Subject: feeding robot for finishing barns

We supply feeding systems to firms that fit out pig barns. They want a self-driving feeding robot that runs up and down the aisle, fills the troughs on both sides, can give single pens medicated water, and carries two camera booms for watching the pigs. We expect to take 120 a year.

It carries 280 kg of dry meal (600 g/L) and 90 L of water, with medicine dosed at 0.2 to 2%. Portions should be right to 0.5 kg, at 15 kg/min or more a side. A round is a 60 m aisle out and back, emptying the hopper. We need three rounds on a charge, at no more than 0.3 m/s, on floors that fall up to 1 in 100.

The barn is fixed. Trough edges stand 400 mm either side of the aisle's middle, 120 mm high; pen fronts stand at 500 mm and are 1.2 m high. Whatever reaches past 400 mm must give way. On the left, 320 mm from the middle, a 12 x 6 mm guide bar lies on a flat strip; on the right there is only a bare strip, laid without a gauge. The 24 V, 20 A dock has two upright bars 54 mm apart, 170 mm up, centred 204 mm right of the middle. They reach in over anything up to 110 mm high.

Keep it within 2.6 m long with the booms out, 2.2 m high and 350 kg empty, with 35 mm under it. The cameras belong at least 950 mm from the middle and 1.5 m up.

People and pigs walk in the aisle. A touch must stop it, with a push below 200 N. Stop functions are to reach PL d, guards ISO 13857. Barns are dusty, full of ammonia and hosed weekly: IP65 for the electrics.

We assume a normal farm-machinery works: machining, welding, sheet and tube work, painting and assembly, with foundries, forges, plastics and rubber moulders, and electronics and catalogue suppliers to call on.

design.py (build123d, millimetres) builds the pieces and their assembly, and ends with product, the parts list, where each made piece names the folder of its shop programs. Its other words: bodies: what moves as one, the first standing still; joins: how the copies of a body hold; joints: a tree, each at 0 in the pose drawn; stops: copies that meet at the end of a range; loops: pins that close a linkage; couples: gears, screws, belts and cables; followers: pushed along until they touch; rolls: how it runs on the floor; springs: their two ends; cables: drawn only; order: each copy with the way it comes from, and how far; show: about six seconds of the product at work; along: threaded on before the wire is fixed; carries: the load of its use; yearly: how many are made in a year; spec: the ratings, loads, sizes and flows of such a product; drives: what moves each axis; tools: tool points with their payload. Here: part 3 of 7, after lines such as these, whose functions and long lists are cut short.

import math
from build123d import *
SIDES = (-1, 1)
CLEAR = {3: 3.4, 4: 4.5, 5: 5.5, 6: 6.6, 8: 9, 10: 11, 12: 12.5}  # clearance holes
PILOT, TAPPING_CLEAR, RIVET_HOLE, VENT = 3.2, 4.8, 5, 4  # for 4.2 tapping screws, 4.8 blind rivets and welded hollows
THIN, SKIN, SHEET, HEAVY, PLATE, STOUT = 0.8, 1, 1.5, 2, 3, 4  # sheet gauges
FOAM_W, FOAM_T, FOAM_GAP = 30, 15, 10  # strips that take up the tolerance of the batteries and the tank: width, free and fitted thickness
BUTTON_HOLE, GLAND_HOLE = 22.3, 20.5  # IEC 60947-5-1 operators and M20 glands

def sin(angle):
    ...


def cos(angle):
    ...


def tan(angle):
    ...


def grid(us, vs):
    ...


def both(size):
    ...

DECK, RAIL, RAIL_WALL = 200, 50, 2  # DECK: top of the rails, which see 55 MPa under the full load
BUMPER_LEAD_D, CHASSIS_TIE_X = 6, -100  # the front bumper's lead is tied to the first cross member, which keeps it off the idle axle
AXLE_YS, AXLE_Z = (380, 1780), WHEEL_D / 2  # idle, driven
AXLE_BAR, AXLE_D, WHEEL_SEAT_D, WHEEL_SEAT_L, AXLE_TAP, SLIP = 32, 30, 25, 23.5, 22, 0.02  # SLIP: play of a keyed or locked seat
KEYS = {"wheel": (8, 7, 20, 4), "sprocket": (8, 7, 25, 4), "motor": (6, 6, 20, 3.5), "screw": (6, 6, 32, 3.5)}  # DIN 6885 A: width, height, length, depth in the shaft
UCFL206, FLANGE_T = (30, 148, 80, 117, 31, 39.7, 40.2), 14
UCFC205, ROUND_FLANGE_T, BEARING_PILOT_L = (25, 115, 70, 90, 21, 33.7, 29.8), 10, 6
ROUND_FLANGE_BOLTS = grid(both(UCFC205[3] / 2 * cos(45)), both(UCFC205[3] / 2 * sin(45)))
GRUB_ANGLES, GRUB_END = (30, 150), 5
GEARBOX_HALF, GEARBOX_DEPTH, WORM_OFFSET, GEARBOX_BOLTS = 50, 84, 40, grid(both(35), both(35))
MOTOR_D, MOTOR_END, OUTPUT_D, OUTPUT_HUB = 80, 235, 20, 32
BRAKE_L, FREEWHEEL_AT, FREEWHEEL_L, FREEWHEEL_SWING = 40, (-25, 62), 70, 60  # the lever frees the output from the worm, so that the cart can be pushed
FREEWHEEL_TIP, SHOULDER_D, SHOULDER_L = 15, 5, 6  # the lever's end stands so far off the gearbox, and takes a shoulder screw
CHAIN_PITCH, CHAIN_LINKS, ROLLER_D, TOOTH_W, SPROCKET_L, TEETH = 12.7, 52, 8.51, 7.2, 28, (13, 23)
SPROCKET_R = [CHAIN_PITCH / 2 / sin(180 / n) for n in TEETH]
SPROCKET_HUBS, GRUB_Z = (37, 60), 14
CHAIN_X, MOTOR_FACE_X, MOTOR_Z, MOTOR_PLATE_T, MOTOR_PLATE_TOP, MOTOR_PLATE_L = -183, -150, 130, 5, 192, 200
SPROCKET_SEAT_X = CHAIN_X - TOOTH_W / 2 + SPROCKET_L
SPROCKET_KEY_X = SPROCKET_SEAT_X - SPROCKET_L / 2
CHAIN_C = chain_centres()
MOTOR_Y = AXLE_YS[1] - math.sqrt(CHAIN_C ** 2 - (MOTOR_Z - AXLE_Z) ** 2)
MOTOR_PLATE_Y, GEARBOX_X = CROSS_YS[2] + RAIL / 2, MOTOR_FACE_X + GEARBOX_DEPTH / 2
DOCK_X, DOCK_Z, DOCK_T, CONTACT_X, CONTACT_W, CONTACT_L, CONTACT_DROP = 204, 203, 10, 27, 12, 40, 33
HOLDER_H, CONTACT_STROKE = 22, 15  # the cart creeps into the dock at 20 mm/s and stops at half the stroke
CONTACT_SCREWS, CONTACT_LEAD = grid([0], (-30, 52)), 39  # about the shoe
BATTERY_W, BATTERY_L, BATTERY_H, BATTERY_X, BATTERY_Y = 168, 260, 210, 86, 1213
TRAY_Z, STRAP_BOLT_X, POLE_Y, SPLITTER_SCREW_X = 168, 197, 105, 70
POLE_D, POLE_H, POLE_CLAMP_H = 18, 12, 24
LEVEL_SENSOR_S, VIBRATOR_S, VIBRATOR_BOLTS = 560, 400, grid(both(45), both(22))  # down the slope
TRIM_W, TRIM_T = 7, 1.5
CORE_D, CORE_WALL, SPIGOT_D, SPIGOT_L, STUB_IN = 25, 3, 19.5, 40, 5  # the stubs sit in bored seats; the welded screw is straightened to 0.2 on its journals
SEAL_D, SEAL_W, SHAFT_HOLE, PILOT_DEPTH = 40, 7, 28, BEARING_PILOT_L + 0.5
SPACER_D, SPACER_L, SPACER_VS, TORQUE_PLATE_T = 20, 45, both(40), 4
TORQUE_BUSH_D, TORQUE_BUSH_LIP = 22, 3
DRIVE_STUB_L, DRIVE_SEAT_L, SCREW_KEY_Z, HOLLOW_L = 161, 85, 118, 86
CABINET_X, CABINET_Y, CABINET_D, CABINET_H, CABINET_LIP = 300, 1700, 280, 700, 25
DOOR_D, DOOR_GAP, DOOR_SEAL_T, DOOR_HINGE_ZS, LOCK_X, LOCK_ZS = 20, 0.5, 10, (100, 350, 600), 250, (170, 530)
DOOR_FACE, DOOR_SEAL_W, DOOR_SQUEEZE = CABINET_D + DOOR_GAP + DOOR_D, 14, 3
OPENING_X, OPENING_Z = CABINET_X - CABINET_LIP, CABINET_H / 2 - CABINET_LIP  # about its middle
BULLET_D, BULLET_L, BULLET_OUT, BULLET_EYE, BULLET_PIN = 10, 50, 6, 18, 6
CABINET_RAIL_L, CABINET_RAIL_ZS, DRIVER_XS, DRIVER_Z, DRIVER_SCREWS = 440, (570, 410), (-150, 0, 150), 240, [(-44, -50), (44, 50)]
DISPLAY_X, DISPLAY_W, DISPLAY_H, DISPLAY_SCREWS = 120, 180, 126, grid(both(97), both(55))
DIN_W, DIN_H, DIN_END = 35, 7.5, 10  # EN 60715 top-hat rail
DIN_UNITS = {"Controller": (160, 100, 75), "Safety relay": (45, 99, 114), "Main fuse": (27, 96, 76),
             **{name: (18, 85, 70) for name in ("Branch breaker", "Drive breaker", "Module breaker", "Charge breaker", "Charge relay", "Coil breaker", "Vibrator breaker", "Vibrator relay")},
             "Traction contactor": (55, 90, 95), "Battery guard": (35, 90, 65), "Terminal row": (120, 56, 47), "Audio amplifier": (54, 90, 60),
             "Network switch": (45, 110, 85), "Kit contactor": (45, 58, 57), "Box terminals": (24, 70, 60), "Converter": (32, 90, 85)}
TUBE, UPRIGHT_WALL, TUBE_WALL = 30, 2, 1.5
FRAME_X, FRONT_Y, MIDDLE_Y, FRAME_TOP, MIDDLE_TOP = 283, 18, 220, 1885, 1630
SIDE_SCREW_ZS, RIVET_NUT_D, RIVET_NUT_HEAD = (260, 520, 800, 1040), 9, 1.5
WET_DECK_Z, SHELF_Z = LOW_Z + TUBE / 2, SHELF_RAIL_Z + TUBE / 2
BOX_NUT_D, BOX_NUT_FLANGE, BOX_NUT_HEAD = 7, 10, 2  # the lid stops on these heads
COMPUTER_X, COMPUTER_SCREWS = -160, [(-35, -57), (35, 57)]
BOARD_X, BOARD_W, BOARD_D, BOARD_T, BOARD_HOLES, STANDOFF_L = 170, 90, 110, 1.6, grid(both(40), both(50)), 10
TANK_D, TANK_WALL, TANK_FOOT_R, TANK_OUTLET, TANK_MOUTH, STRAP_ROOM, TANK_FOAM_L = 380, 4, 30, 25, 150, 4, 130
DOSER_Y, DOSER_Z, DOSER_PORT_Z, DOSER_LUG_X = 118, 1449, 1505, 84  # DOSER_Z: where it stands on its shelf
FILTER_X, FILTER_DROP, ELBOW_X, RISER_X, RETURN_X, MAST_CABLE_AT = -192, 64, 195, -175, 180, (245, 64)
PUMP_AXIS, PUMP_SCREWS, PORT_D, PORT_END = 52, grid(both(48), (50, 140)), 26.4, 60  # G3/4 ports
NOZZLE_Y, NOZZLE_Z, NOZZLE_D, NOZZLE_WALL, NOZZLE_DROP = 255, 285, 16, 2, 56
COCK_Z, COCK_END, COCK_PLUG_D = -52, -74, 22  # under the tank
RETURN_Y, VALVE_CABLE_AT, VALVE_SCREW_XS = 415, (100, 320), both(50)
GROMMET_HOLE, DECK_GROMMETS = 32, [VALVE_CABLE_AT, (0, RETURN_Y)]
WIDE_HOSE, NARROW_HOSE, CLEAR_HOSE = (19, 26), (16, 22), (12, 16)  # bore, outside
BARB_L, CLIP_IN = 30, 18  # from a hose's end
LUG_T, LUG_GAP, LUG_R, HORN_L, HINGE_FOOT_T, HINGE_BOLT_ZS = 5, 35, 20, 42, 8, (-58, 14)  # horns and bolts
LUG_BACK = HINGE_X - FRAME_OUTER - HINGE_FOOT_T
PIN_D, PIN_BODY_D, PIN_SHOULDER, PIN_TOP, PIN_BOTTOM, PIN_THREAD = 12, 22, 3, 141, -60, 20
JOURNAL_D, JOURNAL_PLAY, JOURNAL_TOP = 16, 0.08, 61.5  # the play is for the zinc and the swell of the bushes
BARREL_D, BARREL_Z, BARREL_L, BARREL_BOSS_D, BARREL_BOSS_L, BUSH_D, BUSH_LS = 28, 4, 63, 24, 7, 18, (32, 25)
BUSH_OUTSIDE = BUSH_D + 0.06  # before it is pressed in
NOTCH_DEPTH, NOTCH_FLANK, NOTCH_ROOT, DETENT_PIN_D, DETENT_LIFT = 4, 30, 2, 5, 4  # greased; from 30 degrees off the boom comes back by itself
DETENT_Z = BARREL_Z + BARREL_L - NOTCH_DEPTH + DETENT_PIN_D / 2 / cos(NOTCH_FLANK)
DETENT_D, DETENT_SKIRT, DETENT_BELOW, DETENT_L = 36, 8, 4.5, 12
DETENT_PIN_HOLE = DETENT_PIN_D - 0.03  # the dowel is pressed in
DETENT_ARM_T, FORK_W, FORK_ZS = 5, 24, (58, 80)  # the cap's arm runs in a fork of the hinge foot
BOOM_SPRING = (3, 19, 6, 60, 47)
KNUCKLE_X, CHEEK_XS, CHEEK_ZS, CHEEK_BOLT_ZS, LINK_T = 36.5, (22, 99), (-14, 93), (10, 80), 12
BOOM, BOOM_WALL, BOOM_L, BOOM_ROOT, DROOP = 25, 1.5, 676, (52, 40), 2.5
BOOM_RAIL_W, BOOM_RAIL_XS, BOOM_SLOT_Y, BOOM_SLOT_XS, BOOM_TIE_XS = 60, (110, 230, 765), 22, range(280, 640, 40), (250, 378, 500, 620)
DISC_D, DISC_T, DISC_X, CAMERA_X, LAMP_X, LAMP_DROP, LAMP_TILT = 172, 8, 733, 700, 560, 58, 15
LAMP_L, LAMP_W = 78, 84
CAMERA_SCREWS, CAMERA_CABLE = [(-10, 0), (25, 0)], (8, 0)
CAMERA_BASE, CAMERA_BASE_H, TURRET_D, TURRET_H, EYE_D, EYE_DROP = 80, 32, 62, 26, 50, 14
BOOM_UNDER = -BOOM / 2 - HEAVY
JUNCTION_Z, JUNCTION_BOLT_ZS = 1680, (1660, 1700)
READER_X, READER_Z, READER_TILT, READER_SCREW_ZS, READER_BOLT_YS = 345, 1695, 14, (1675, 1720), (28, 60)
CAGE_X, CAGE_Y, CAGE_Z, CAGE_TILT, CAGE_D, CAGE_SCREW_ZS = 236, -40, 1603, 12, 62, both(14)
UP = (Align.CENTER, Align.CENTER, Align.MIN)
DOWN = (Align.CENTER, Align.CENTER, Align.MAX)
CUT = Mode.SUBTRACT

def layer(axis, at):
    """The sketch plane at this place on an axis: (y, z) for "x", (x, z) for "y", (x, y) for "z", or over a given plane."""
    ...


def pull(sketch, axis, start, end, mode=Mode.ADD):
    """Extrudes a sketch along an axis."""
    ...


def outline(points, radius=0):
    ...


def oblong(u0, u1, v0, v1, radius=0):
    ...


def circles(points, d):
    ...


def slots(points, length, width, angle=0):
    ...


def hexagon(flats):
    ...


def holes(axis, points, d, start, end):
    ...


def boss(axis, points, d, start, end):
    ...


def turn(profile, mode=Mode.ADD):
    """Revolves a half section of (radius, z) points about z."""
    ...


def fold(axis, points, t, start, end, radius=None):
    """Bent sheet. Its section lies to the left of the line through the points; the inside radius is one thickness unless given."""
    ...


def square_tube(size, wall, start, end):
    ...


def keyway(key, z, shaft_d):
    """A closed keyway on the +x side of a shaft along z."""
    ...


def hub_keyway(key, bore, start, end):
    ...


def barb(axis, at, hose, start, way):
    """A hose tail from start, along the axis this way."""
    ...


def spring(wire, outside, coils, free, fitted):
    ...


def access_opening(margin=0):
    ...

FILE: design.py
def make_pin_lug():
    with BuildPart() as lug:
        with BuildSketch():
            add(oblong(-LUG_BACK, KNUCKLE_X, -15, 15))
            with Locations((KNUCKLE_X, 0)):
                Circle(15)
        extrude(amount=LUG_T)
        holes("z", [(0, 0)], CLEAR[12], 0, LUG_T)
        holes("z", [(KNUCKLE_X, 0)], 12, 0, LUG_T)  # for the boom's switch
    return lug.part


PIN_SEAT = -LUG_T - LUG_GAP  # the pin's shoulder on the lower lug
PIN_SLOT = (DETENT_Z - DETENT_PIN_D / 2 - 1, DETENT_Z + DETENT_PIN_D / 2 + DETENT_LIFT, DETENT_PIN_D + 1.2)  # bottom, top, width


def make_hinge_pin():
    """Turned from quenched and tempered bar."""
    r, body, journal = PIN_D / 2, PIN_BODY_D / 2, (JOURNAL_D - JOURNAL_PLAY) / 2
    with BuildPart() as pin:
        turn([(0, PIN_BOTTOM), (r - 1, PIN_BOTTOM), (r, PIN_BOTTOM + 1), (r, PIN_SEAT), (body - 0.5, PIN_SEAT), (body, PIN_SEAT + 0.5), (body, PIN_SHOULDER - 0.5),
              (body - 0.5, PIN_SHOULDER), (journal, PIN_SHOULDER), (journal, JOURNAL_TOP - 1), (journal - 1, JOURNAL_TOP), (r, JOURNAL_TOP),
              (r, PIN_TOP - 1), (r - 1, PIN_TOP), (0, PIN_TOP)])
        pull(slots([(0, (PIN_SLOT[0] + PIN_SLOT[1]) / 2)], PIN_SLOT[1] - PIN_SLOT[0], PIN_SLOT[2], 90), "y", -PIN_D, PIN_D, CUT)  # the detent pin passes freely
    return pin.part


def make_hinge_barrel():
    """The notches in its top hold the boom out and folded."""
    bore, step = BUSH_D / 2, BARREL_L - BARREL_BOSS_L
    mouth = (NOTCH_DEPTH + 1) / tan(NOTCH_FLANK)
    with BuildSketch() as notch:
        add(outline([(0, BARREL_L - NOTCH_DEPTH), (mouth, BARREL_L + 1), (-mouth, BARREL_L + 1)]))
        fillet(notch.vertices().sort_by(Axis.Y)[0], NOTCH_ROOT)
    with BuildPart() as barrel:
        turn([(bore + 0.4, 0), (BARREL_D / 2, 0), (BARREL_D / 2, step), (BARREL_BOSS_D / 2, step), (BARREL_BOSS_D / 2, BARREL_L), (bore, BARREL_L), (bore, 0.4)])
        for axis in "xy":
            pull(notch.sketch, axis, -BARREL_D, BARREL_D, CUT)
    return barrel.part


def make_detent_cap():
    skirt, bore = BARREL_BOSS_D / 2 + 0.25, PIN_D / 2 + 0.15
    with BuildPart() as cap:
        turn([(skirt, 0), (DETENT_D / 2, 0), (DETENT_D / 2, DETENT_L), (bore, DETENT_L), (bore, DETENT_SKIRT), (skirt, DETENT_SKIRT)])
        holes("y", [(0, DETENT_BELOW)], DETENT_PIN_HOLE, -DETENT_D, DETENT_D)
    return cap.part


def make_detent_arm():
    with BuildPart() as arm:
        with BuildSketch(Plane.XZ):
            add(oblong(1 - LUG_BACK - HINGE_FOOT_T, -DETENT_D / 2, 0, DETENT_L))
        extrude(amount=DETENT_ARM_T / 2, both=True)
    return arm.part


def make_boom_spring():
    return spring(*BOOM_SPRING)


def make_hinge_link():
    with BuildPart() as link:
        with BuildSketch(Plane.XZ):
            add(oblong(BARREL_D / 2, KNUCKLE_X - BOOM / 2, BARREL_Z + 6, BARREL_Z + BARREL_L - BARREL_BOSS_L - 2))
        extrude(amount=LINK_T / 2, both=True)
    return link.part


def make_knuckle():
    """Solid, so that the bolts clamp the cheeks tight."""
    with BuildPart() as knuckle:
        pull(oblong(*both(BOOM / 2), *both(BOOM / 2)), "z", CHEEK_ZS[0], CHEEK_BOLT_ZS[1] + 11)
        holes("y", grid([0], CHEEK_BOLT_ZS), CLEAR[6], -BOOM, BOOM)
    return knuckle.part


def make_boom_cheek():
    with BuildPart() as cheek:
        with BuildSketch(Plane.XZ):
            add(oblong(*CHEEK_XS, *CHEEK_ZS, 3))
            add(circles([(KNUCKLE_X, CHEEK_BOLT_ZS[1])], CLEAR[6]), mode=CUT)
            add(slots([(KNUCKLE_X, CHEEK_BOLT_ZS[0])], 12, CLEAR[6]), mode=CUT)  # levels the boom
        extrude(amount=PLATE / 2, both=True)
    return cheek.part


def make_boom_tube():
    with BuildPart() as tube:
        square_tube(BOOM, BOOM_WALL, 0, BOOM_L)
    return tube.part


def make_boom_rail():
    start, full, end = BOOM_RAIL_XS
    half = BOOM_RAIL_W / 2
    with BuildPart() as rail:
        with BuildSketch():
            add(outline([(start, -10), (full, -half), (end, -half), (end, half), (full, half), (start, 10)], 4))
            add(slots(grid([x for x in BOOM_SLOT_XS if x != LAMP_X], both(BOOM_SLOT_Y)), 26, 7), mode=CUT)
        extrude(amount=HEAVY)
        holes("z", grid([LAMP_X], both(BOOM_SLOT_Y)) + [(CAMERA_X + u, v) for u, v in CAMERA_SCREWS], CLEAR[5], 0, HEAVY)
        holes("z", [(CAMERA_X + CAMERA_CABLE[0], CAMERA_CABLE[1])], 14, 0, HEAVY)
    return rail.part


def make_tip_rib():
    """About the end of the tube, on the rail."""
    # stiffens the rail above the camera
    with BuildPart() as rib:
        with BuildSketch(Plane.XZ):
            add(outline([(-36, 0), (80, 0), (80, 5), (12, 15), (-36, 15)]))
        extrude(amount=PLATE / 2, both=True)
    return rib.part


def make_tip_disc():
    """Fends the camera off posts."""
    with BuildPart() as disc:
        Cylinder(DISC_D / 2, DISC_T, align=DOWN)
        holes("z", [(CAMERA_X - DISC_X + u, v) for u, v in CAMERA_SCREWS], CLEAR[5], -DISC_T, 0)
        holes("z", [(CAMERA_X - DISC_X + CAMERA_CABLE[0], CAMERA_CABLE[1])], 8, -DISC_T, 0)  # keeps the cable off the steel
    return disc.part


READER_LEAN = Plane((0, 0, 0), (cos(READER_TILT), 0, -sin(READER_TILT)), (sin(READER_TILT), 0, cos(READER_TILT)))


def make_right_reader_bracket():
    """About the corner of its bend; the reader leans to look down at the pen's tag."""
    post = FRAME_X - READER_X
    top, bottom = (READER_LEAN.from_local_coords((-15, 0, z)) for z in (32, -32))
    with BuildPart() as bracket:
        fold(READER_LEAN, [(-15, 0), (0, 0), (0, 75)], PLATE, -32, 32)
        pull(outline([(post - 13, -32), (bottom.X, bottom.Z), (top.X, top.Z), (post - 13, 32)]), "y", 0, PLATE)
        holes("y", [(post, z - READER_Z) for z in READER_SCREW_ZS], TAPPING_CLEAR, 0, PLATE)
        holes(Plane((0, 0, 0), (0, 1, 0), READER_LEAN.x_dir), grid(READER_BOLT_YS, [0]), CLEAR[5], 0, -PLATE)
    return bracket.part


def make_left_reader_bracket():
    with BuildPart() as bracket:
        add(mirror(make_right_reader_bracket(), Plane.YZ, mode=Mode.PRIVATE))
    return bracket.part


def make_cage_lamp_bracket():
    """About the middle of the upright's front face."""
    side, reach = CAGE_X + CAGE_D / 2 - FRAME_X, CAGE_Y - (FRONT_Y - TUBE / 2)
    with BuildPart() as bracket:
        fold("z", [(TUBE / 2, 0), (side, 0), (side, reach - 13)], STOUT, -24, 24)
        for s in SIDES:
            pull(outline([(-14, s * 24), (reach - 13, s * 24), (reach - 13, s * 12)]), "x", side, side + STOUT, CUT)
        holes("y", grid([0], CAGE_SCREW_ZS), TAPPING_CLEAR, -STOUT, 0)
        holes("x", [(reach, 0)], CLEAR[6], side, side + STOUT)
    return bracket.part


# ---------------------------------------------------------------- bought: fasteners

WASHERS = {"Sheet washer": (4.3, 12, 1), "Panel washer": (6.4, 18, 1.6), "Hub washer": (8.4, 24, 2)}  # ISO 7093: bore, outside, thickness
FLANGED = {5: (8, 5.4, 11.8), 6: (10, 6.6, 14.2), 8: (13, 8.1, 18), 10: (15, 9.2, 22.3)}  # DIN 6921 and 6923: flats, head height, flange
BUTTON_HEADS = {3: (5.6, 2.4), 4: (7.6, 2.2), 5: (9.5, 2.75), 6: (10.5, 3.3)}


def make_flange_bolt(d, length):
    flats, height, flange = FLANGED[d]
    with BuildPart() as bolt:
        turn([(0, -length), (d / 2 - 0.6, -length), (d / 2, 0.6 - length), (d / 2, 0), (flange / 2, 0), (flange / 2, 1.1), (0, 1.1 + flange / 6)])
        pull(hexagon(flats), "z", 1, height)
    return bolt.part


def make_flange_nut(d):
    flats, _, flange = FLANGED[d]
    with BuildPart() as nut:
        turn([(0, 0), (flange / 2, 0), (flange / 2, 1.1), (0, 1.1 + flange / 6)])
        pull(hexagon(flats), "z", 1, d)
        Hole(d / 2)
    return nut.part


def make_bearing_bolt(length):
    with BuildPart() as bolt:
        turn([(0, -length), (6.4, -length), (7, 0.6 - length), (7, 0), (0, 0)])
        pull(hexagon(21), "z", 0, 8.8)
    return bolt.part


def round_head(d, length, head, height, key):
    with BuildPart() as screw:
        Cylinder(head / 2, height, align=UP)
        fillet(screw.edges().sort_by(Axis.Z)[-1], 0.7 * height)
        pull(hexagon(key), "z", 0.4 * height, height, CUT)
        Cylinder(d / 2, length, align=DOWN)
        chamfer(screw.edges().sort_by(Axis.Z)[0], 0.12 * d)
    return screw.part


def make_button_screw(d, length):
    return round_head(d, length, *BUTTON_HEADS[d], 0.62 * d)


def make_tapping_screw():
    with BuildPart() as screw:
        turn([(0, -13), (0.4, -13), (2.1, -9.6), (2.1, 0), (4, 0), (4, 2), (2.6, 3.4), (0, 3.4)])
        for u, v in ((2.2, 0.4), (0.4, 2.2)):
            pull(oblong(-u, u, -v, v), "z", 1.6, 3.4, CUT)
    return screw.part


def make_set_screw():
    with BuildPart() as screw:
        turn([(0, -5), (2.4, -5), (3, -4.4), (3, 0), (0, 0)])
        pull(hexagon(3), "z", -2.5, 0, CUT)
    return screw.part


def make_shoulder_screw():
    """z = 0 is the shoulder's end."""
    r = SHOULDER_D / 2
    with BuildPart() as screw:
        turn([(0, -8), (1.6, -8), (2, -7.6), (2, -2), (1.5, -2), (1.5, 0), (r, 0), (r, SHOULDER_L), (4.5, SHOULDER_L), (4.5, SHOULDER_L + 4), (0, SHOULDER_L + 4)])
        pull(hexagon(2.5), "z", SHOULDER_L + 2, SHOULDER_L + 4, CUT)
    return screw.part


def make_nut(d, flats, height, collar=0):
    with BuildPart() as nut:
        pull(hexagon(flats), "z", 0, height)
        if collar:
            turn([(0, height), (0.47 * flats, height), (0.4 * flats, height + collar), (0, height + collar)])
        Hole(d / 2)
    return nut.part


def make_ring(bore, outside, length):
    with BuildPart() as ring:
        Cylinder(outside / 2, length, align=UP)
        Hole(bore / 2)
    return ring.part


def make_blind_rivet(grip):
    """As set."""
    with BuildPart() as rivet:
        turn([(0, 1), (1.4, 1), (1.4, 1.8), (3.2, 1.5), (4.75, 0.6), (4.75, 0), (2.4, 0), (2.4, -grip), (3.4, -grip - 0.6), (3.4, -grip - 2), (2.5, -grip - 4.8), (0, -grip - 4.8)])
    return rivet.part


def make_rivet_nut():
    with BuildPart() as nut:
        turn([(3, -14), (RIVET_NUT_D / 2, -14), (RIVET_NUT_D / 2, 0), (6.5, 0), (6.5, RIVET_NUT_HEAD), (3.6, RIVET_NUT_HEAD), (3.6, -7.5), (3, -7.5)])
    return nut.part


def make_box_nut():
    """A closed-end rivet nut with a spacer head."""
    with BuildPart() as nut:
        turn([(0, -17), (BOX_NUT_D / 2, -17), (BOX_NUT_D / 2, 0), (BOX_NUT_FLANGE / 2, 0), (BOX_NUT_FLANGE / 2, BOX_NUT_HEAD), (2.9, BOX_NUT_HEAD), (2.9, -6), (2.5, -6), (2.5, -15.5), (0, -15.5)])
    return nut.part


def make_stud(d, length=10):
    with BuildPart() as stud:
        Cylinder(d / 2, length, align=UP)
        chamfer(stud.edges().sort_by(Axis.Z)[-1], 0.1 * d)
    return stud.part


def make_standoff():
    with BuildPart() as standoff:
        Cylinder(2.1, STANDOFF_L, align=UP)
        holes("z", [(0, 0)], 3, 3.5, STANDOFF_L)
    return standoff.part


def make_key(key):
    width, height, length, _ = KEYS[key]
    with BuildPart() as part:
        pull(slots([(0, 0)], length, width), "z", 0, height)
    return part.part


def make_detent_pin():
    with BuildPart() as pin:
        Cylinder(DETENT_PIN_D / 2, DETENT_D, align=DOWN)
        chamfer(pin.edges().filter_by(GeomType.CIRCLE), 0.8, 0.2)
    return pin.part


def make_foam_strip(length):
    """As it is before it is squeezed; z = 0 is the side that sticks."""
    with BuildPart() as strip:
        Box(length, FOAM_W, FOAM_T, align=UP)
    return strip.part


def make_torque_bush():
    """z = 0 is the plate's near face; the bolt clamps the steel sleeve in its bore."""
    r, low, high = TORQUE_BUSH_D / 2, -TORQUE_BUSH_LIP, TORQUE_PLATE_T + TORQUE_BUSH_LIP
    with BuildPart() as bush:
        turn([(4.2, low), (r + 1, low), (r + 2.5, 0), (r, 0), (r, TORQUE_PLATE_T), (r + 3, TORQUE_PLATE_T), (r + 2, high), (4.2, high)])
    return bush.part


def make_tube_plug(size, wall):
    with BuildPart() as plug:
        pull(oblong(*both(size / 2), *both(size / 2), 2 * wall), "z", 0, 3)
        pull(oblong(*both(size / 2 - wall), *both(size / 2 - wall), wall), "z", -12, 0)
        pull(oblong(*both(size / 2 - wall - 2), *both(size / 2 - wall - 2)), "z", -12, 0, CUT)
    return plug.part


def make_grommet():
    r = GROMMET_HOLE / 2
    with BuildPart() as grommet:
        turn([(r - 2, -2), (r + 1.5, -2), (r + 2.5, 0), (r, 0), (r, SHEET), (r + 3, SHEET), (r + 2, SHEET + 2), (r - 2, SHEET + 2)])
    return grommet.part


def make_edge_trim():
    """Round the access opening; z = 0 is the sheet's outer face, and the panel lies on its lip."""
    with BuildPart() as trim:
        pull(access_opening(TRIM_W), "z", -SKIN - TRIM_T, TRIM_T)
        pull(access_opening(TRIM_W) - access_opening(), "z", -SKIN, 0, CUT)
        pull(access_opening(-TRIM_T), "z", -SKIN - TRIM_T, TRIM_T, CUT)
    return trim.part


def cable_tie(points):
    with BuildPart() as tie:
        with BuildSketch():
            add(outline(points))
            offset(amount=1)
            add(outline(points), mode=CUT)
        extrude(amount=2.4, both=True)
    return tie.part


def make_chassis_tie():
    half, lead = RAIL / 2, BUMPER_LEAD_D
    return cable_tie([(-half, -half), (half, -half), (half, half), (lead / 2, half + lead), (-lead / 2, half + lead), (-half, half)])


def make_boom_tie():
    half, rail = BOOM / 2, BOOM_RAIL_W / 2
    return cable_tie([(-rail, BOOM_UNDER), (rail, BOOM_UNDER), (rail, -half), (half, half), (-half, half), (2 - rail, 4)])


def make_mast_tie():
    half = TUBE / 2
    return cable_tie([(-half, -half), (half, -half), (half, half), (7, half + 14), (-7, half + 14), (-half, half)])


def make_waist_tie():
    half = TUBE / 2
    return cable_tie([(-half, -half), (half, -half), (half, half), (-17, 43), (-25, 43), (-29, 37)])


# ---------------------------------------------------------------- bought: bearings and drives

def make_bearing_housing(size):
    bore, length, width, spacing, height, ring, _ = size
    with BuildPart() as housing:
        with BuildSketch():
            Circle(width / 2)
            with Locations(*grid(both(spacing / 2), [0])):
                Circle((length - spacing) / 2)
            make_hull()
        extrude(amount=FLANGE_T)
        turn([(0, FLANGE_T), (width / 2 - 2, FLANGE_T), (0.46 * width, height), (ring / 2 + 8, height), (ring / 2 + 8, height - 3), (0, height - 3)])
        boss("y", [(0, height - 6)], 6, 0, -width / 2 - 6)  # grease nipple
        holes("z", [(0, 0)], ring + 0.1, 0, height)
        holes("z", [(0, 0)], 0.8 * width, 0, 6)
        holes("z", grid(both(spacing / 2), [0]), 16, 0, FLANGE_T)
    return housing.part


def make_round_housing():
    bore, flange, pilot, _, height, ring, _ = UCFC205
    with BuildPart() as housing:
        turn([(ring / 2 + 6, -BEARING_PILOT_L), (pilot / 2 - 0.6, -BEARING_PILOT_L), ((pilot - SLIP) / 2, 0.6 - BEARING_PILOT_L), ((pilot - SLIP) / 2, 0), (flange / 2, 0), (flange / 2, ROUND_FLANGE_T),
              (31, ROUND_FLANGE_T), (29, height), (ring / 2 + 8, height), (ring / 2 + 8, height - 3), (ring / 2 + 0.05, height - 3), (ring / 2 + 0.05, 3), (ring / 2 + 6, 3)])
        boss("y", [(0, height - 6)], 6, -26, -38)  # grease nipple
        holes("z", ROUND_FLANGE_BOLTS, 12, 0, ROUND_FLANGE_T)
    return housing.part


def grub_plane(angle, z):
    return Plane((0, 0, z), (0, 0, 1), (cos(angle), sin(angle), 0))


def make_bearing_ring(size):
    bore, *_, ring, top = size
    with BuildPart() as inner:
        turn([(bore / 2 + 0.6, 2), (ring / 2, 2), (ring / 2, top), (bore / 2 + 0.6, top), (bore / 2, top - 0.6), (bore / 2, 2.6)])
        for angle in GRUB_ANGLES:
            holes(grub_plane(angle, top - GRUB_END), [(0, 0)], 6, 0, ring)
    return inner.part


def make_shaft_seal():
    with BuildPart() as seal:
        turn([(CORE_D / 2, 0), (SEAL_D / 2, 0), (SEAL_D / 2, SEAL_W), (CORE_D / 2 + 1.5, SEAL_W), (CORE_D / 2, 2)])
    return seal.part


def make_gearmotor(travel=False):
    """The output lies along z, the motor along +x; the travel motor has a brake and a freewheel."""
    half, face, end = GEARBOX_HALF, GEARBOX_DEPTH / 2, MOTOR_END + BRAKE_L * travel
    with BuildPart() as case:
        pull(oblong(-half, half, -half, WORM_OFFSET + MOTOR_D / 2, 14), "z", -face, face)
        boss("x", [(WORM_OFFSET, 0)], MOTOR_D - 1, half - 20, half + 10)
        boss("x", [(WORM_OFFSET, 0)], MOTOR_D, half + 10, MOTOR_END - 20)
        boss("x", [(WORM_OFFSET, 0)], 50, end - 20, end)  # encoder and plug
        if travel:
            boss("x", [(WORM_OFFSET, 0)], MOTOR_D - 6, MOTOR_END - 20, end - 20)
            holes("z", [FREEWHEEL_AT], 10.1, face - 12, face)
        holes("z", [(0, 0)], OUTPUT_HUB + 0.1, -face, face)
        for s in SIDES:
            holes("z", GEARBOX_BOLTS, 6, s * face, s * (face - 15))
    return case.part


def make_freewheel_lever():
    with BuildPart() as lever:
        boss("z", [(0, 0)], 10, -11.9, 0.1)
        boss("z", [(0, 0)], 18, 0.1, 3)
        pull(slots([(FREEWHEEL_L / 2, 0)], FREEWHEEL_L + 18, 18), "z", 3, 7)
        boss("z", [(FREEWHEEL_L, 0)], 12, 7, FREEWHEEL_TIP)
        holes("z", [(FREEWHEEL_L, 0)], 4, 3, FREEWHEEL_TIP)
    return lever.part


def make_hollow_output():
    with BuildPart() as output:
        Cylinder(OUTPUT_HUB / 2, HOLLOW_L)
        Hole(OUTPUT_D / 2)
        hub_keyway("screw", OUTPUT_D, -GEARBOX_DEPTH, GEARBOX_DEPTH)
    return output.part

def make_shaft_output():
    seat = SPROCKET_SEAT_X - GEARBOX_X
    with BuildPart() as output:
        boss("z", [(0, 0)], OUTPUT_HUB, seat, GEARBOX_DEPTH / 2)
        boss("z", [(0, 0)], OUTPUT_D - SLIP, seat - SPROCKET_L, seat)
        keyway("motor", SPROCKET_KEY_X - GEARBOX_X, OUTPUT_D)
    return output.part


def chain_pins():
    """The pins about the small sprocket, x up and y to the front; also the angle of one tooth gap of each sprocket."""
    small, large = SPROCKET_R
    toward = math.degrees(math.atan2(MOTOR_Y - AXLE_YS[1], AXLE_Z - MOTOR_Z))
    lean = math.degrees(math.asin((small - large) / CHAIN_C))
    run, wrap = CHAIN_C * cos(lean) / CHAIN_PITCH, TEETH[1] * (0.5 - lean / 180)
    pins = []
    for k in range(CHAIN_LINKS):
        if k < run:
            pin = Vector(small * sin(lean), small * cos(lean)) + Vector(cos(lean), -sin(lean)) * k * CHAIN_PITCH
        elif k < run + wrap:
            pin = Vector(CHAIN_C, 0) + Vector(0, large).rotate(Axis.Z, -lean - (k - run) * 360 / TEETH[1])
        elif k < 2 * run + wrap:
            pin = Vector(CHAIN_C + large * sin(lean), -large * cos(lean)) - Vector(cos(lean), sin(lean)) * (k - run - wrap) * CHAIN_PITCH
        else:
            pin = Vector(0, -small).rotate(Axis.Z, lean - (k - 2 * run - wrap) * 360 / TEETH[0])
        pins.append(pin.rotate(Axis.Z, toward))
    first = toward + 90 - lean
    return pins, (first, first + run % 1 * 360 / TEETH[1])


def make_chain():
    pins, _ = chain_pins()
    ways = [(b - a).normalized() for a, b in zip(pins[-1:] + pins, pins[1:] + pins[:1])]
    outer, inner = ([p + Vector(-w.Y, w.X) * side for p, w in zip(pins, ways)] for side in (4.7, -4.7))
    with BuildPart() as chain:
        with BuildSketch(layer("z", 3.9), layer("z", -7.2)):
            add(outline(outer))
            add(outline(inner), mode=CUT)
            add(circles(pins, 11.8))
        extrude(amount=3.3)
        boss("z", pins, ROLLER_D, -3.9, 3.9)
    return chain.part


def make_sprocket(which, bore, key):
    pitch_r, seat = SPROCKET_R[which], ROLLER_D / 2 + 0.15
    with BuildPart() as sprocket:
        with BuildSketch(mode=Mode.PRIVATE) as gap:
            Circle(seat)
            add(outline([(-seat * sin(30), -seat * cos(30)), (5, -seat * cos(30) - 4.2), (5, seat * cos(30) + 4.2), (-seat * sin(30), seat * cos(30))]))
        with BuildSketch():
            Circle(pitch_r + 2.2)
            with PolarLocations(pitch_r, TEETH[which], start_angle=chain_pins()[1][which]):
                add(gap.sketch, mode=CUT)
        extrude(amount=TOOTH_W / 2, both=True)
        boss("z", [(0, 0)], SPROCKET_HUBS[which], 0, SPROCKET_L - TOOTH_W / 2)
        Hole(bore / 2)
        hub_keyway(key, bore, -TOOTH_W, SPROCKET_L)
        holes("x", [(0, GRUB_Z)], 6, 0, SPROCKET_HUBS[which])
    return sprocket.part


BUSH_BORE = JOURNAL_D + 0.08


def make_flanged_bush():
    """z = 0 lies under the flange."""
    bore, end = BUSH_BORE / 2, BUSH_LS[0] - 1
    with BuildPart() as bush:
        turn([(bore, -1), (12, -1), (12, 0), (BUSH_OUTSIDE / 2, 0), (BUSH_OUTSIDE / 2, end), (bore, end)])
    return bush.part


# ---------------------------------------------------------------- bought: electrics

def make_battery():
    with BuildPart() as battery:
        Box(BATTERY_W, BATTERY_L, BATTERY_H, align=UP)
        chamfer(battery.edges(), 2.5)
        boss("z", grid([0], both(POLE_Y)), POLE_D, BATTERY_H, BATTERY_H + POLE_H)
    return battery.part


def make_pole_clamp(fused=False):
    """With its sealed cover on, whose foot is bedded in sealant on the case, clear of the gas vents."""
    with BuildPart() as clamp:
        pull(oblong(-56 if fused else -16, 16, -16, 16, 8), "z", 0, POLE_CLAMP_H)
        chamfer(clamp.edges().group_by(Axis.Z)[-1], 3)
        holes("z", [(0, 0)], POLE_D, 0, POLE_H + 2)
    return clamp.part


def make_proximity_sensor():
    """The sensing face is at z = 0."""
    with BuildPart() as sensor:
        Cylinder(6, 60, align=UP)
        boss("z", [(0, 0)], 9, 60, 68)
    return sensor.part


def make_level_sensor():
    with BuildPart() as sensor:
        Cylinder(9, 15, align=DOWN)
        pull(hexagon(24), "z", 0, 5)
        boss("z", [(0, 0)], 18, 5, 55)
    return sensor.part


def make_dock_sensor():
    with BuildPart() as sensor:
        Cylinder(20, 12, align=UP)
        chamfer(sensor.edges().sort_by(Axis.Z)[-1], 2)
        Cylinder(9, 30, align=DOWN)
    return sensor.part


def make_contact_holder():
    """About its shoe; the lead is moulded into the foot."""
    half, length = CONTACT_W / 2, CONTACT_L / 2
    with BuildPart() as holder:
        pull(oblong(-half, half, CONTACT_SCREWS[0][1] - 6, CONTACT_SCREWS[1][1] + 6, 4), "z", 0, 3)
        pull(oblong(-half, half, 0, CONTACT_LEAD + 6), "z", 3, 10)
        pull(oblong(-half - 2.5, half + 2.5, -length - 3, length + 3, 2), "z", 0, HOLDER_H)
        pull(oblong(*both(half + 0.1), *both(length + 0.1)), "z", 1, HOLDER_H, CUT)
        holes("z", CONTACT_SCREWS, CLEAR[5], 0, 3)
    return holder.part


def make_charging_contact():
    """The shoe that the dock's bar presses back."""
    with BuildPart() as shoe:
        pull(oblong(*both(CONTACT_W / 2), *both(CONTACT_L / 2)), "z", 1 + CONTACT_STROKE, HOLDER_H + CONTACT_STROKE + 2)
        chamfer(shoe.edges().group_by(Axis.Z)[-1], 1.5)
    return shoe.part


def make_vibrator():
    with BuildPart() as vibrator:
        pull(oblong(-56, 56, -32, 32, 6), "z", 0, 5)
        pull(oblong(-24, 24, -26, 26), "z", 5, 25)
        boss("y", [(0, 36)], 58, -55, 55)
        holes("z", VIBRATOR_BOLTS, CLEAR[6], 0, 5)
    return vibrator.part


SPLITTER_PORTS = grid((-45, -15, 15, 45), both(10))


def make_sensor_splitter():
    with BuildPart() as splitter:
        pull(oblong(-80, 80, -20, 20, 6), "z", 0, 3)
        pull(oblong(-60, 60, -20, 20, 4), "z", 3, 20)
        boss("z", SPLITTER_PORTS, 14, 20, 45)  # keyed M12 plugs
        holes("z", grid(both(SPLITTER_SCREW_X), [0]), CLEAR[6], 0, 3)
    return splitter.part


def make_din_rail(length):
    half = DIN_W / 2
    with BuildPart() as rail:
        fold("x", [(half, DIN_H), (12.5, DIN_H), (12.5, 1), (-12.5, 1), (-12.5, DIN_H), (-half, DIN_H)], 1, -length / 2, length / 2, radius=0.5)
        holes("z", grid(both(length / 2 - DIN_END), [0]), TAPPING_CLEAR, 0, 1)
    return rail.part


def make_din_unit(name):
    """Its back lies on the rail's lips at z = 0, and two sprung claws reach behind them."""
    width, height, depth = DIN_UNITS[name]
    with BuildPart() as unit:
        Box(width, height, 0.7 * depth, align=UP)
        Box(width, min(height - 20, 45), depth, align=UP)
        for s in SIDES:
            pull(outline([(s * y, z) for y, z in ((17.5, 0), (19, 0), (19, -4), (17.9, -4), (17, -1.6), (17, -1), (17.5, -1))]), "x", -8, 8)
        count = max(1, int(width // 15))
        holes("z", grid([(k - (count - 1) / 2) * 14 for k in range(count)], both(height / 2 - 5.5)), 6, 0.7 * depth - 4, depth)  # terminal screws
    return unit.part


def make_motor_driver():
    with BuildPart() as driver:
        pull(oblong(-52, 52, -60, 60, 3), "z", 0, 3)
        pull(oblong(-35, 35, -60, 60), "z", 3, 26)
        for x in range(-30, 31, 12):
            pull(oblong(x - 1.5, x + 1.5, -42, 42), "z", 26, 42)
        holes("z", DRIVER_SCREWS, TAPPING_CLEAR, 0, 3)
    return driver.part


def make_computer():
    with BuildPart() as computer:
        pull(oblong(-55, 55, -64, 64, 4), "z", 0, 2)
        pull(oblong(-55, 55, -48, 48), "z", 2, 42)
        for x in range(-50, 51, 10):
            pull(oblong(x - 1.5, x + 1.5, -48, 48), "z", 42, 54)
        holes("z", COMPUTER_SCREWS, TAPPING_CLEAR, 0, 2)
    return computer.part


def make_gland():
    with BuildPart() as gland:
        turn([(0, -9), (10, -9), (10, 0), (12, 0), (12, 21), (9, 27), (0, 27)])
        pull(hexagon(25), "z", 0, 6.5)
        Hole(6.75)
    return gland.part


def make_display():
    with BuildPart() as display:
        pull(oblong(-105, 105, -74, 74, 5), "z", 0, 10)
        pull(oblong(-101, 101, -70, 70, 2) - oblong(-100, 100, -69, 69, 1), "z", 9.4, 10, CUT)  # the seam between rim and front foil
        pull(oblong(1 - DISPLAY_W / 2, DISPLAY_W / 2 - 1, 1 - DISPLAY_H / 2, DISPLAY_H / 2 - 1), "z", -32, 0)
        pull(oblong(-77, 77, -43, 43), "z", 9, 10, CUT)
        holes("z", DISPLAY_SCREWS, 4, 0, 8.5)
    return display.part


def make_display_glass():
    with BuildPart() as glass:
        Box(154, 86, 1, align=UP)
    return glass.part


def make_push_button():
    with BuildPart() as button:
        turn([(0, -13), (11, -13), (11, 0), (14.7, 0), (14.7, 9), (13.5, 10), (11.5, 10), (11.5, 8), (11, 8), (11, 11), (0, 11.5)])
    return button.part


def make_selector():
    with BuildPart() as selector:
        add(make_push_button())
        pull(outline([(-10, 10), (10, 10), (10, 21), (-10, 25)]), "x", -3, 3)  # the grip
    return selector.part


def contact_carrier(width, length, depth):
    """Ring nut and contacts behind a 22 mm operator; z = 0 is the panel's back."""
    with BuildPart() as carrier:
        Cylinder(14.5, 8, align=UP)
        pull(oblong(-width / 2, width / 2, -length / 2, length / 2, 2), "z", 8, depth)
        holes("z", [(0, 0)], 22, 0, 14)
        holes("z", grid(both(width / 4), both(length / 2 - 6)), 6, depth - 3, depth)
    return carrier.part


def make_contact_block():
    return contact_carrier(29, 38, 44)


def make_stop_contacts():
    """Potted, with a sealed M12 plug; an O-ring closes it against the panel."""
    with BuildPart() as contacts:
        turn([(11, 0), (17, 0), (17, 30), (15, 32), (7.5, 32), (7.5, 44), (0, 44), (0, 14), (11, 14)])
    return contacts.part


def make_isolator_body():
    return contact_carrier(56, 56, 58)


def make_stop_disc():
    return make_ring(BUTTON_HOLE, 60, 1)


def make_stop_body():
    with BuildPart() as body:
        turn([(0, -14), (11, -14), (11, 0), (14.75, 0), (14.75, 10), (13.7, 11), (9.1, 11), (9.1, 5), (0, 5)])
    return body.part


def make_stop_head():
    with BuildPart() as head:
        boss("z", [(0, 0)], 40, 20, 39)
        fillet(head.edges().sort_by(Axis.Z)[-1], 9)
        boss("z", [(0, 0)], 18, 10, 20)
    return head.part


def make_isolator_plate():
    with BuildPart() as plate:
        pull(oblong(-32, 32, -32, 32, 5), "z", 0, 12)
        Cylinder(11, 13, align=DOWN)
        holes("z", [(0, 0)], 12.1, 2, 12)
        holes("z", grid(both(24), both(24)), 6, 10, 12)  # the sunk heads of its own screws
    return plate.part


def make_isolator_knob():
    with BuildPart() as knob:
        turn([(0, 2), (6, 2), (6, 12.1), (24, 12.1), (23, 20), (0, 20)])
        pull(slots([(0, 0)], 46, 12), "z", 20, 36)
    return knob.part


def make_sounder():
    with BuildPart() as sounder:
        Cylinder(45, 72, align=UP)
        fillet(sounder.edges().sort_by(Axis.Z)[-1], 34)
        Cylinder(48, 22, align=UP)  # the base, onto which the dome is twisted
        turn([(44.4, 29), (46, 29), (46, 30), (44.4, 30)], CUT)
        for s in SIDES:  # the heads of the screws that lock it
            holes("y", grid(both(20), [8]), 6, s * 41, s * 48)
        pull(slots(grid([0], range(-18, 19, 9)), 40, 3), "z", 64, 72, CUT)
        Cylinder(10, 10, align=DOWN)
    return sounder.part


def make_service_socket():
    with BuildPart() as socket:
        turn([(0, -10), (10, -10), (10, 0), (22, 0), (22, 6), (17, 6), (17, 34), (19, 34), (19, 44), (0, 44)])
    return socket.part


def make_antenna():
    with BuildPart() as antenna:
        Cylinder(26, 20, align=UP)
        fillet(antenna.edges().sort_by(Axis.Z)[-1], 12)
        Cylinder(10, 10, align=DOWN)
    return antenna.part


def make_lock_body():
    with BuildPart() as body:
        turn([(7, -9.5), (11, -9.5), (11, 0), (14, 0), (13, 4), (7, 4)])
    return body.part


LOCK_GRIP, LOCK_CAM_T = DOOR_FACE - CABINET_D + SKIN, 4


def make_lock_insert():
    with BuildPart() as insert:
        boss("z", [(0, 0)], 13.9, -LOCK_GRIP, 3.5)
        pull(oblong(-4, 4, -4, 4), "z", -LOCK_GRIP - LOCK_CAM_T, -LOCK_GRIP)
        pull(oblong(-5, 5, -1, 1), "z", 0.5, 3.5, CUT)
    return insert.part


def make_lock_cam():
    with BuildPart() as cam:
        pull(oblong(-10, 34, -10, 10, 6), "z", -LOCK_GRIP - LOCK_CAM_T, -LOCK_GRIP)
        pull(oblong(-4, 4, -4, 4), "z", -LOCK_GRIP - LOCK_CAM_T, -LOCK_GRIP, CUT)
        for s in SIDES:  # ramps, higher than the seal's squeeze, draw the door in
            pull(outline([(s * 2, -LOCK_GRIP), (s * 10, -LOCK_GRIP), (s * 10, -LOCK_GRIP - DOOR_SQUEEZE - 0.7)]), "x", 14, 34, CUT)
    return cam.part


def make_hinge_fork():
    """Its knuckles lie above and below the door's eye, so the door can't be lifted off."""
    gap = BULLET_EYE / 2 + 0.2
    with BuildPart() as fork:
        for s in SIDES:
            boss("z", [(0, 0)], BULLET_D, s * gap, s * BULLET_L / 2)
            pull(oblong(0, BULLET_OUT, -8, 2.5), "z", s * gap, s * BULLET_L / 2)
        pull(oblong(3.5, BULLET_OUT, -14, -6), "z", *both(BULLET_L / 2))
        Hole(BULLET_PIN / 2)
    return fork.part


def make_door_hinge_pin():
    with BuildPart() as pin:
        turn([(0, -BULLET_L / 2), (BULLET_PIN / 2 - 0.5, -BULLET_L / 2), (BULLET_PIN / 2, 1 - BULLET_L / 2), (BULLET_PIN / 2, BULLET_L / 2), (4.5, BULLET_L / 2), (3.5, BULLET_L / 2 + 2), (0, BULLET_L / 2 + 2)])
    return pin.part


def make_hinge_eye():
    with BuildPart() as eye:
        Cylinder(BULLET_D / 2, BULLET_EYE)
        pull(outline([(0, 0), (4, 0), (BULLET_OUT, 5.6), (BULLET_OUT, 11), (4, 11), (0, 4)]), "z", *both(BULLET_EYE / 2))
        Hole(BULLET_PIN / 2 + 0.1)
    return eye.part


def make_door_seal():
    with BuildPart() as seal:
        with BuildSketch():
            RectangleRounded(2 * OPENING_X - SKIN + DOOR_SEAL_W, 2 * OPENING_Z - SKIN + DOOR_SEAL_W, 8)
            RectangleRounded(2 * OPENING_X - SKIN - DOOR_SEAL_W, 2 * OPENING_Z - SKIN - DOOR_SEAL_W, 1, mode=CUT)
        extrude(amount=DOOR_SEAL_T)
    return seal.part


def make_junction_box():
    """About the middle of the upright's outer face."""
    bolts = [(0, z - JUNCTION_Z) for z in JUNCTION_BOLT_ZS]
    with BuildPart() as box:
        pull(oblong(-46, 12, -45, 45, 5), "x", 0, 31)
        pull(oblong(-47, 13, -46, 46, 6), "x", 31, 40)
        holes("x", bolts, 6, 0, 13)
    return box.part


def make_tag_reader():
    with BuildPart() as reader:
        pull(oblong(-40, 40, -42, 42, 4), "z", 0, 10)
        with BuildSketch(layer("z", 10)):
            Rectangle(60, 60)
        with BuildSketch(layer("z", 26)):
            Rectangle(14, 8)
        loft()
        holes("z", grid(both((READER_BOLT_YS[1] - READER_BOLT_YS[0]) / 2), [0]), 5, 0, 10)
    return reader.part


def make_cage_lamp():
    """The black cap with its wire guard, about the bolt that aims it."""
    guard = CAGE_D / 2 - 3
    with BuildPart() as lamp:
        turn([(0, -22), (8, -22), (9, -17), (18, -17), (19, -20), (22, -20), (23, -17), (27, -17), (30, -13), (30, 18), (0, 18)])
        boss("x", [(0, 0)], 16, -CAGE_D / 2, CAGE_D / 2)
        boss("z", [(guard * cos(a), guard * sin(a)) for a in range(0, 360, 45)], 2.5, 18, 88)
        for z in (52, 86):
            turn([(guard - 1.6, z), (guard + 1.6, z), (guard + 1.6, z + 3), (guard - 1.6, z + 3)])
        for s in SIDES:
            holes("x", [(0, 0)], 6, s * CAGE_D / 2, s * (CAGE_D / 2 - 11))
    return lamp.part


def make_cage_globe():
    with BuildPart() as globe:
        boss("z", [(0, 0)], 44, 18, 82)
        fillet(globe.edges().sort_by(Axis.Z)[-1], 18)
    return globe.part


def make_flood_lamp():
    with BuildPart() as lamp:
        pull(oblong(*both(LAMP_L / 2), *both(LAMP_W / 2), 5), "z", -10, 8)
        for y in range(-36, 37, 12):
            pull(outline([(-36, 8), (36, 8), (26, 20), (-26, 20)]), "y", y - 1.5, y + 1.5)
    return lamp.part


def make_flood_lens():
    with BuildPart() as lens:
        pull(oblong(*both(LAMP_L / 2 - 1), *both(LAMP_W / 2 - 1), 4), "z", -17, -10)
    return lens.part


def make_flood_stirrup():
    leg = LAMP_W / 2 + PLATE
    with BuildPart() as stirrup:
        fold("x", [(leg, -LAMP_DROP - 6), (leg, 0), (-leg, 0), (-leg, -LAMP_DROP - 6)], PLATE, -9, 9)
        holes("z", grid([0], both(BOOM_SLOT_Y)), CLEAR[5], -PLATE, 0)
    return stirrup.part


EYE_Z = -CAMERA_BASE_H - EYE_DROP


def make_camera_base():
    with BuildPart() as base:
        pull(oblong(*both(CAMERA_BASE / 2), *both(CAMERA_BASE / 2), 8), "z", -CAMERA_BASE_H, 0)
        holes("z", [(0, 0)], 54, -CAMERA_BASE_H, 14 - CAMERA_BASE_H)
        holes("z", CAMERA_SCREWS, 5, -13, 0)
    return base.part


def make_camera_turret():
    bottom = -CAMERA_BASE_H - TURRET_H
    with BuildPart() as turret:
        turn([(0, bottom), (TURRET_D / 2 - 3, bottom), (TURRET_D / 2, bottom + 4), (TURRET_D / 2, -CAMERA_BASE_H), (26.95, -CAMERA_BASE_H), (26.95, 13.9 - CAMERA_BASE_H), (0, 13.9 - CAMERA_BASE_H)])
        with Locations((0, 0, EYE_Z)):
            Sphere(EYE_D / 2 + 0.05, mode=CUT)
        pull(oblong(0, TURRET_D, -10, 10), "z", bottom, EYE_Z + 4, CUT)  # the lens looks out here when it is tilted
    return turret.part


def make_camera_eye():
    with BuildPart() as eye:
        Sphere(EYE_D / 2)
        holes("z", [(0, 0)], EYE_D, -EYE_D, -16)
        holes("z", [(0, 0)], 14, -16, -14)
    return eye.part


# ---------------------------------------------------------------- bought: the liquid's way

BORE, PORT_UP = 13, DOSER_PORT_Z - DOSER_Z


def make_doser_body():
    with BuildPart() as body:
        turn([(0, 0), (70, 0), (70, 108), (82, 113), (84, 118), (84, 131), (0, 131)])
        with BuildSketch(layer("z", 108)):
            with PolarLocations(84, 24, start_angle=7.5):
                Circle(2.5)
        extrude(amount=14, mode=CUT)
        pull(slots([(0, 0)], 2 * DOSER_LUG_X + 18, 20), "z", 0, 12)
        boss("x", [(0, PORT_UP)], 40, -88, 88)
        boss("x", [(0, PORT_UP)], PORT_D, -104, 104)  # G3/4
        holes("x", [(0, PORT_UP)], BORE, -104, 104)
        holes("z", [(0, 0)], 6, 0, PORT_UP)
        holes("z", grid(both(DOSER_LUG_X), [0]), 6, 0, 12)
    return body.part


def make_doser_dome():
    with BuildPart() as dome:
        with BuildSketch(Plane.XZ):
            with BuildLine():
                ThreePointArc((66, 131), (49, 171), (12, 193))
                Polyline((12, 193), (12, 203), (9, 206), (0, 206), (0, 131), (66, 131))
            make_face()
        revolve(axis=Axis.Z)
        with BuildPart(mode=Mode.PRIVATE) as rib:
            pull(outline([(50, 131), (77, 131), (76, 135), (56, 158), (50, 158)]), "y", -1.5, 1.5)
        with PolarLocations(0, 24, start_angle=7.5):
            add(rib.part)
    return dome.part


def make_doser_cone():
    with BuildPart() as cone:
        turn([(3, 0), (62, 0), (60, -10), (46, -36), (41, -46), (38, -77), (3, -77)])
    return cone.part


def make_doser_ring():
    with BuildPart() as ring:
        turn([(3, -77), (33, -77), (33, -91), (3, -91)])
        pull(oblong(-3, 3, -91, -77), "y", -34, -28, CUT)  # the window of the dose scale
    return ring.part


STEM_END = -213


def make_doser_stem():
    with BuildPart() as stem:
        with BuildSketch(Plane.XZ):
            with BuildLine():
                Spline((33, -91), (34, -120), (28, -160), (18, -190))
                Polyline((18, -190), (16, -190), (16, STEM_END), (0, STEM_END), (0, -91), (33, -91))
            make_face()
        revolve(axis=Axis.Z)
        with BuildSketch(layer("z", STEM_END)):  # flutes for the fingers, on the tube's nut and on the sleeve that sets the dose
            with PolarLocations(17.5, 8, start_angle=22.5):
                Circle(3)
        extrude(amount=20, mode=CUT)
        with BuildSketch(layer("z", -96)):
            with PolarLocations(36, 8, start_angle=22.5):
                Circle(5)
        extrude(amount=-60, mode=CUT)
        boss("z", [(0, 0)], CLEAR_HOSE[0] + 0.4, STEM_END, STEM_END - BARB_L)  # stretches the tube
        Hole(3)
    return stem.part


def port_elbow(x, bottom):
    """A G3/4 socket on the doser's port, its pipe out to x, and the leg down."""
    way = math.copysign(1, x)
    boss("x", [(0, 0)], 36, 88 * way, 114 * way)
    boss("x", [(0, 0)], 27, 114 * way, x + 8 * way)
    boss("z", [(x, 0)], 31, bottom, 16)


def port_bores(x, bottom):
    way = math.copysign(1, x)
    holes("x", [(0, 0)], PORT_D, 88 * way, 104 * way)
    holes("x", [(0, 0)], BORE - 1, 104 * way, x)
    holes("z", [(x, 0)], BORE, bottom - BARB_L, 8)


FILTER_END, ELBOW_END = -105, -20


def make_inlet_filter():
    with BuildPart() as strainer:
        port_elbow(FILTER_X, FILTER_END)
        boss("y", [(FILTER_X, -FILTER_DROP)], 62, -28, 28)
        boss("z", [(FILTER_X, 0)], 35, FILTER_END, FILTER_END + 8)  # the hose tail's socket
        barb("z", (FILTER_X, 0), WIDE_HOSE, FILTER_END, -1)
        port_bores(FILTER_X, FILTER_END)
    return strainer.part


def make_filter_cap():
    with BuildPart() as cap:
        Cylinder(22, 20, align=UP)
        chamfer(cap.edges().sort_by(Axis.Z)[-1], 3)
    return cap.part


def make_outlet_elbow():
    with BuildPart() as elbow:
        port_elbow(ELBOW_X, ELBOW_END)
        barb("z", (ELBOW_X, 0), NARROW_HOSE, ELBOW_END, -1)
        port_bores(ELBOW_X, ELBOW_END)
    return elbow.part


TAIL_NECK, TAIL_END_Z = 12, -28


def make_tank_tail():
    with BuildPart() as tail:
        turn([(0, TANK_WALL), (TANK_OUTLET / 2, TANK_WALL), (TANK_OUTLET / 2, 0), (25, 0), (25, -4), (14, -6), (14, -TAIL_NECK), (0, -TAIL_NECK)])
        boss("z", [(0, 0)], PORT_D, -TAIL_NECK, TAIL_END_Z)  # G3/4
        Hole(BORE / 2)
    return tail.part


def make_tank_cock():
    with BuildPart() as cock:
        boss("z", [(0, 0)], 40, -TAIL_NECK, COCK_END)
        barb("z", (0, 0), WIDE_HOSE, COCK_END, -1)
        holes("z", [(0, 0)], PORT_D, -TAIL_NECK, TAIL_END_Z)
        holes("z", [(0, 0)], BORE, TAIL_END_Z, COCK_END - BARB_L)
        holes("y", [(0, COCK_Z)], COCK_PLUG_D + 0.1, -14, 20)
    return cock.part


def make_cock_plug():
    """Open while the handle lies along the hose."""
    with BuildPart() as plug:
        boss("y", [(0, 0)], COCK_PLUG_D, -13.9, 22)
        pull(slots([(0, -24)], 70, COCK_PLUG_D, 90), "y", 22, 28)
        holes("z", [(0, 0)], BORE, *both(COCK_PLUG_D))
    return plug.part


def make_pump():
    """About the foot of its head; the ports lie along x and the motor along +y."""
    axis = (0, PUMP_AXIS)
    with BuildPart() as pump:
        pull(oblong(-58, 58, 36, 155, 6), "z", 0, 3)
        pull(oblong(-24, 24, 45, 145), "z", 3, 26)
        boss("y", [axis], 76, 42, 165)
        boss("y", [axis], 66, 22, 42)
        pull(oblong(-44, 44, 8, 96, 16), "y", -28, 22)
        pull(oblong(-20, 20, 24, 40), "z", 20, 100, CUT)
        boss("x", [axis], PORT_D, -PORT_END, PORT_END)  # G3/4
        holes("x", [axis], BORE, -PORT_END, PORT_END)
        holes("y", [axis], 10.1, 14, 52)
        holes("z", PUMP_SCREWS, CLEAR[5], 0, 3)
    return pump.part


def make_pump_rotor():
    with BuildPart() as rotor:
        boss("y", [(0, 0)], 10, 14.1, 51.9)
        boss("y", [(0, 3)], 28, 26, 38)  # the eccentric that works the diaphragms
    return rotor.part


FITTING_END = 112


def port_fitting(d, height):
    """In line on a pump port, along +x, with a bowl or a sensor head on top."""
    with BuildPart() as fitting:
        boss("x", [(0, 0)], 36, 44, FITTING_END)
        boss("z", [(86, 0)], d, -20, height)
        barb("x", (0, 0), WIDE_HOSE, FITTING_END, 1)
        holes("x", [(0, 0)], PORT_D, 44, PORT_END)
        holes("x", [(0, 0)], BORE, PORT_END, FITTING_END + BARB_L)
    return fitting.part


def make_strainer():
    return port_fitting(48, 65)


def make_flow_meter():
    return port_fitting(42, 30)


VALVE_DROP, VALVE_X, VALVE_INLET = WET_DECK_Z - NOZZLE_Z, 70, 62


def make_valve_block():
    """Hangs under the wet deck: a check valve at the inlet, and a solenoid valve to each side."""
    port = (0, -VALVE_DROP)
    with BuildPart() as block:
        pull(oblong(-62, 62, -14, 14), "z", 20 - VALVE_DROP, 0)
        pull(oblong(-VALVE_X, VALVE_X, -20, 20, 3), "z", -20 - VALVE_DROP, 20 - VALVE_DROP)
        boss("z", grid(both(38), [0]), 34, -62 - VALVE_DROP, -20 - VALVE_DROP)
        boss("y", [port], 30, 20, VALVE_INLET)
        barb("y", port, NARROW_HOSE, VALVE_INLET, 1)
        for s in SIDES:
            barb("x", port, NARROW_HOSE, s * VALVE_X, s)
        holes("x", [port], BORE - 1, *both(VALVE_X + BARB_L))
        holes("y", [port], BORE - 2, 0, VALVE_INLET + BARB_L)
        holes("z", grid(VALVE_SCREW_XS, [0]), 6, -14, 0)
    return block.part
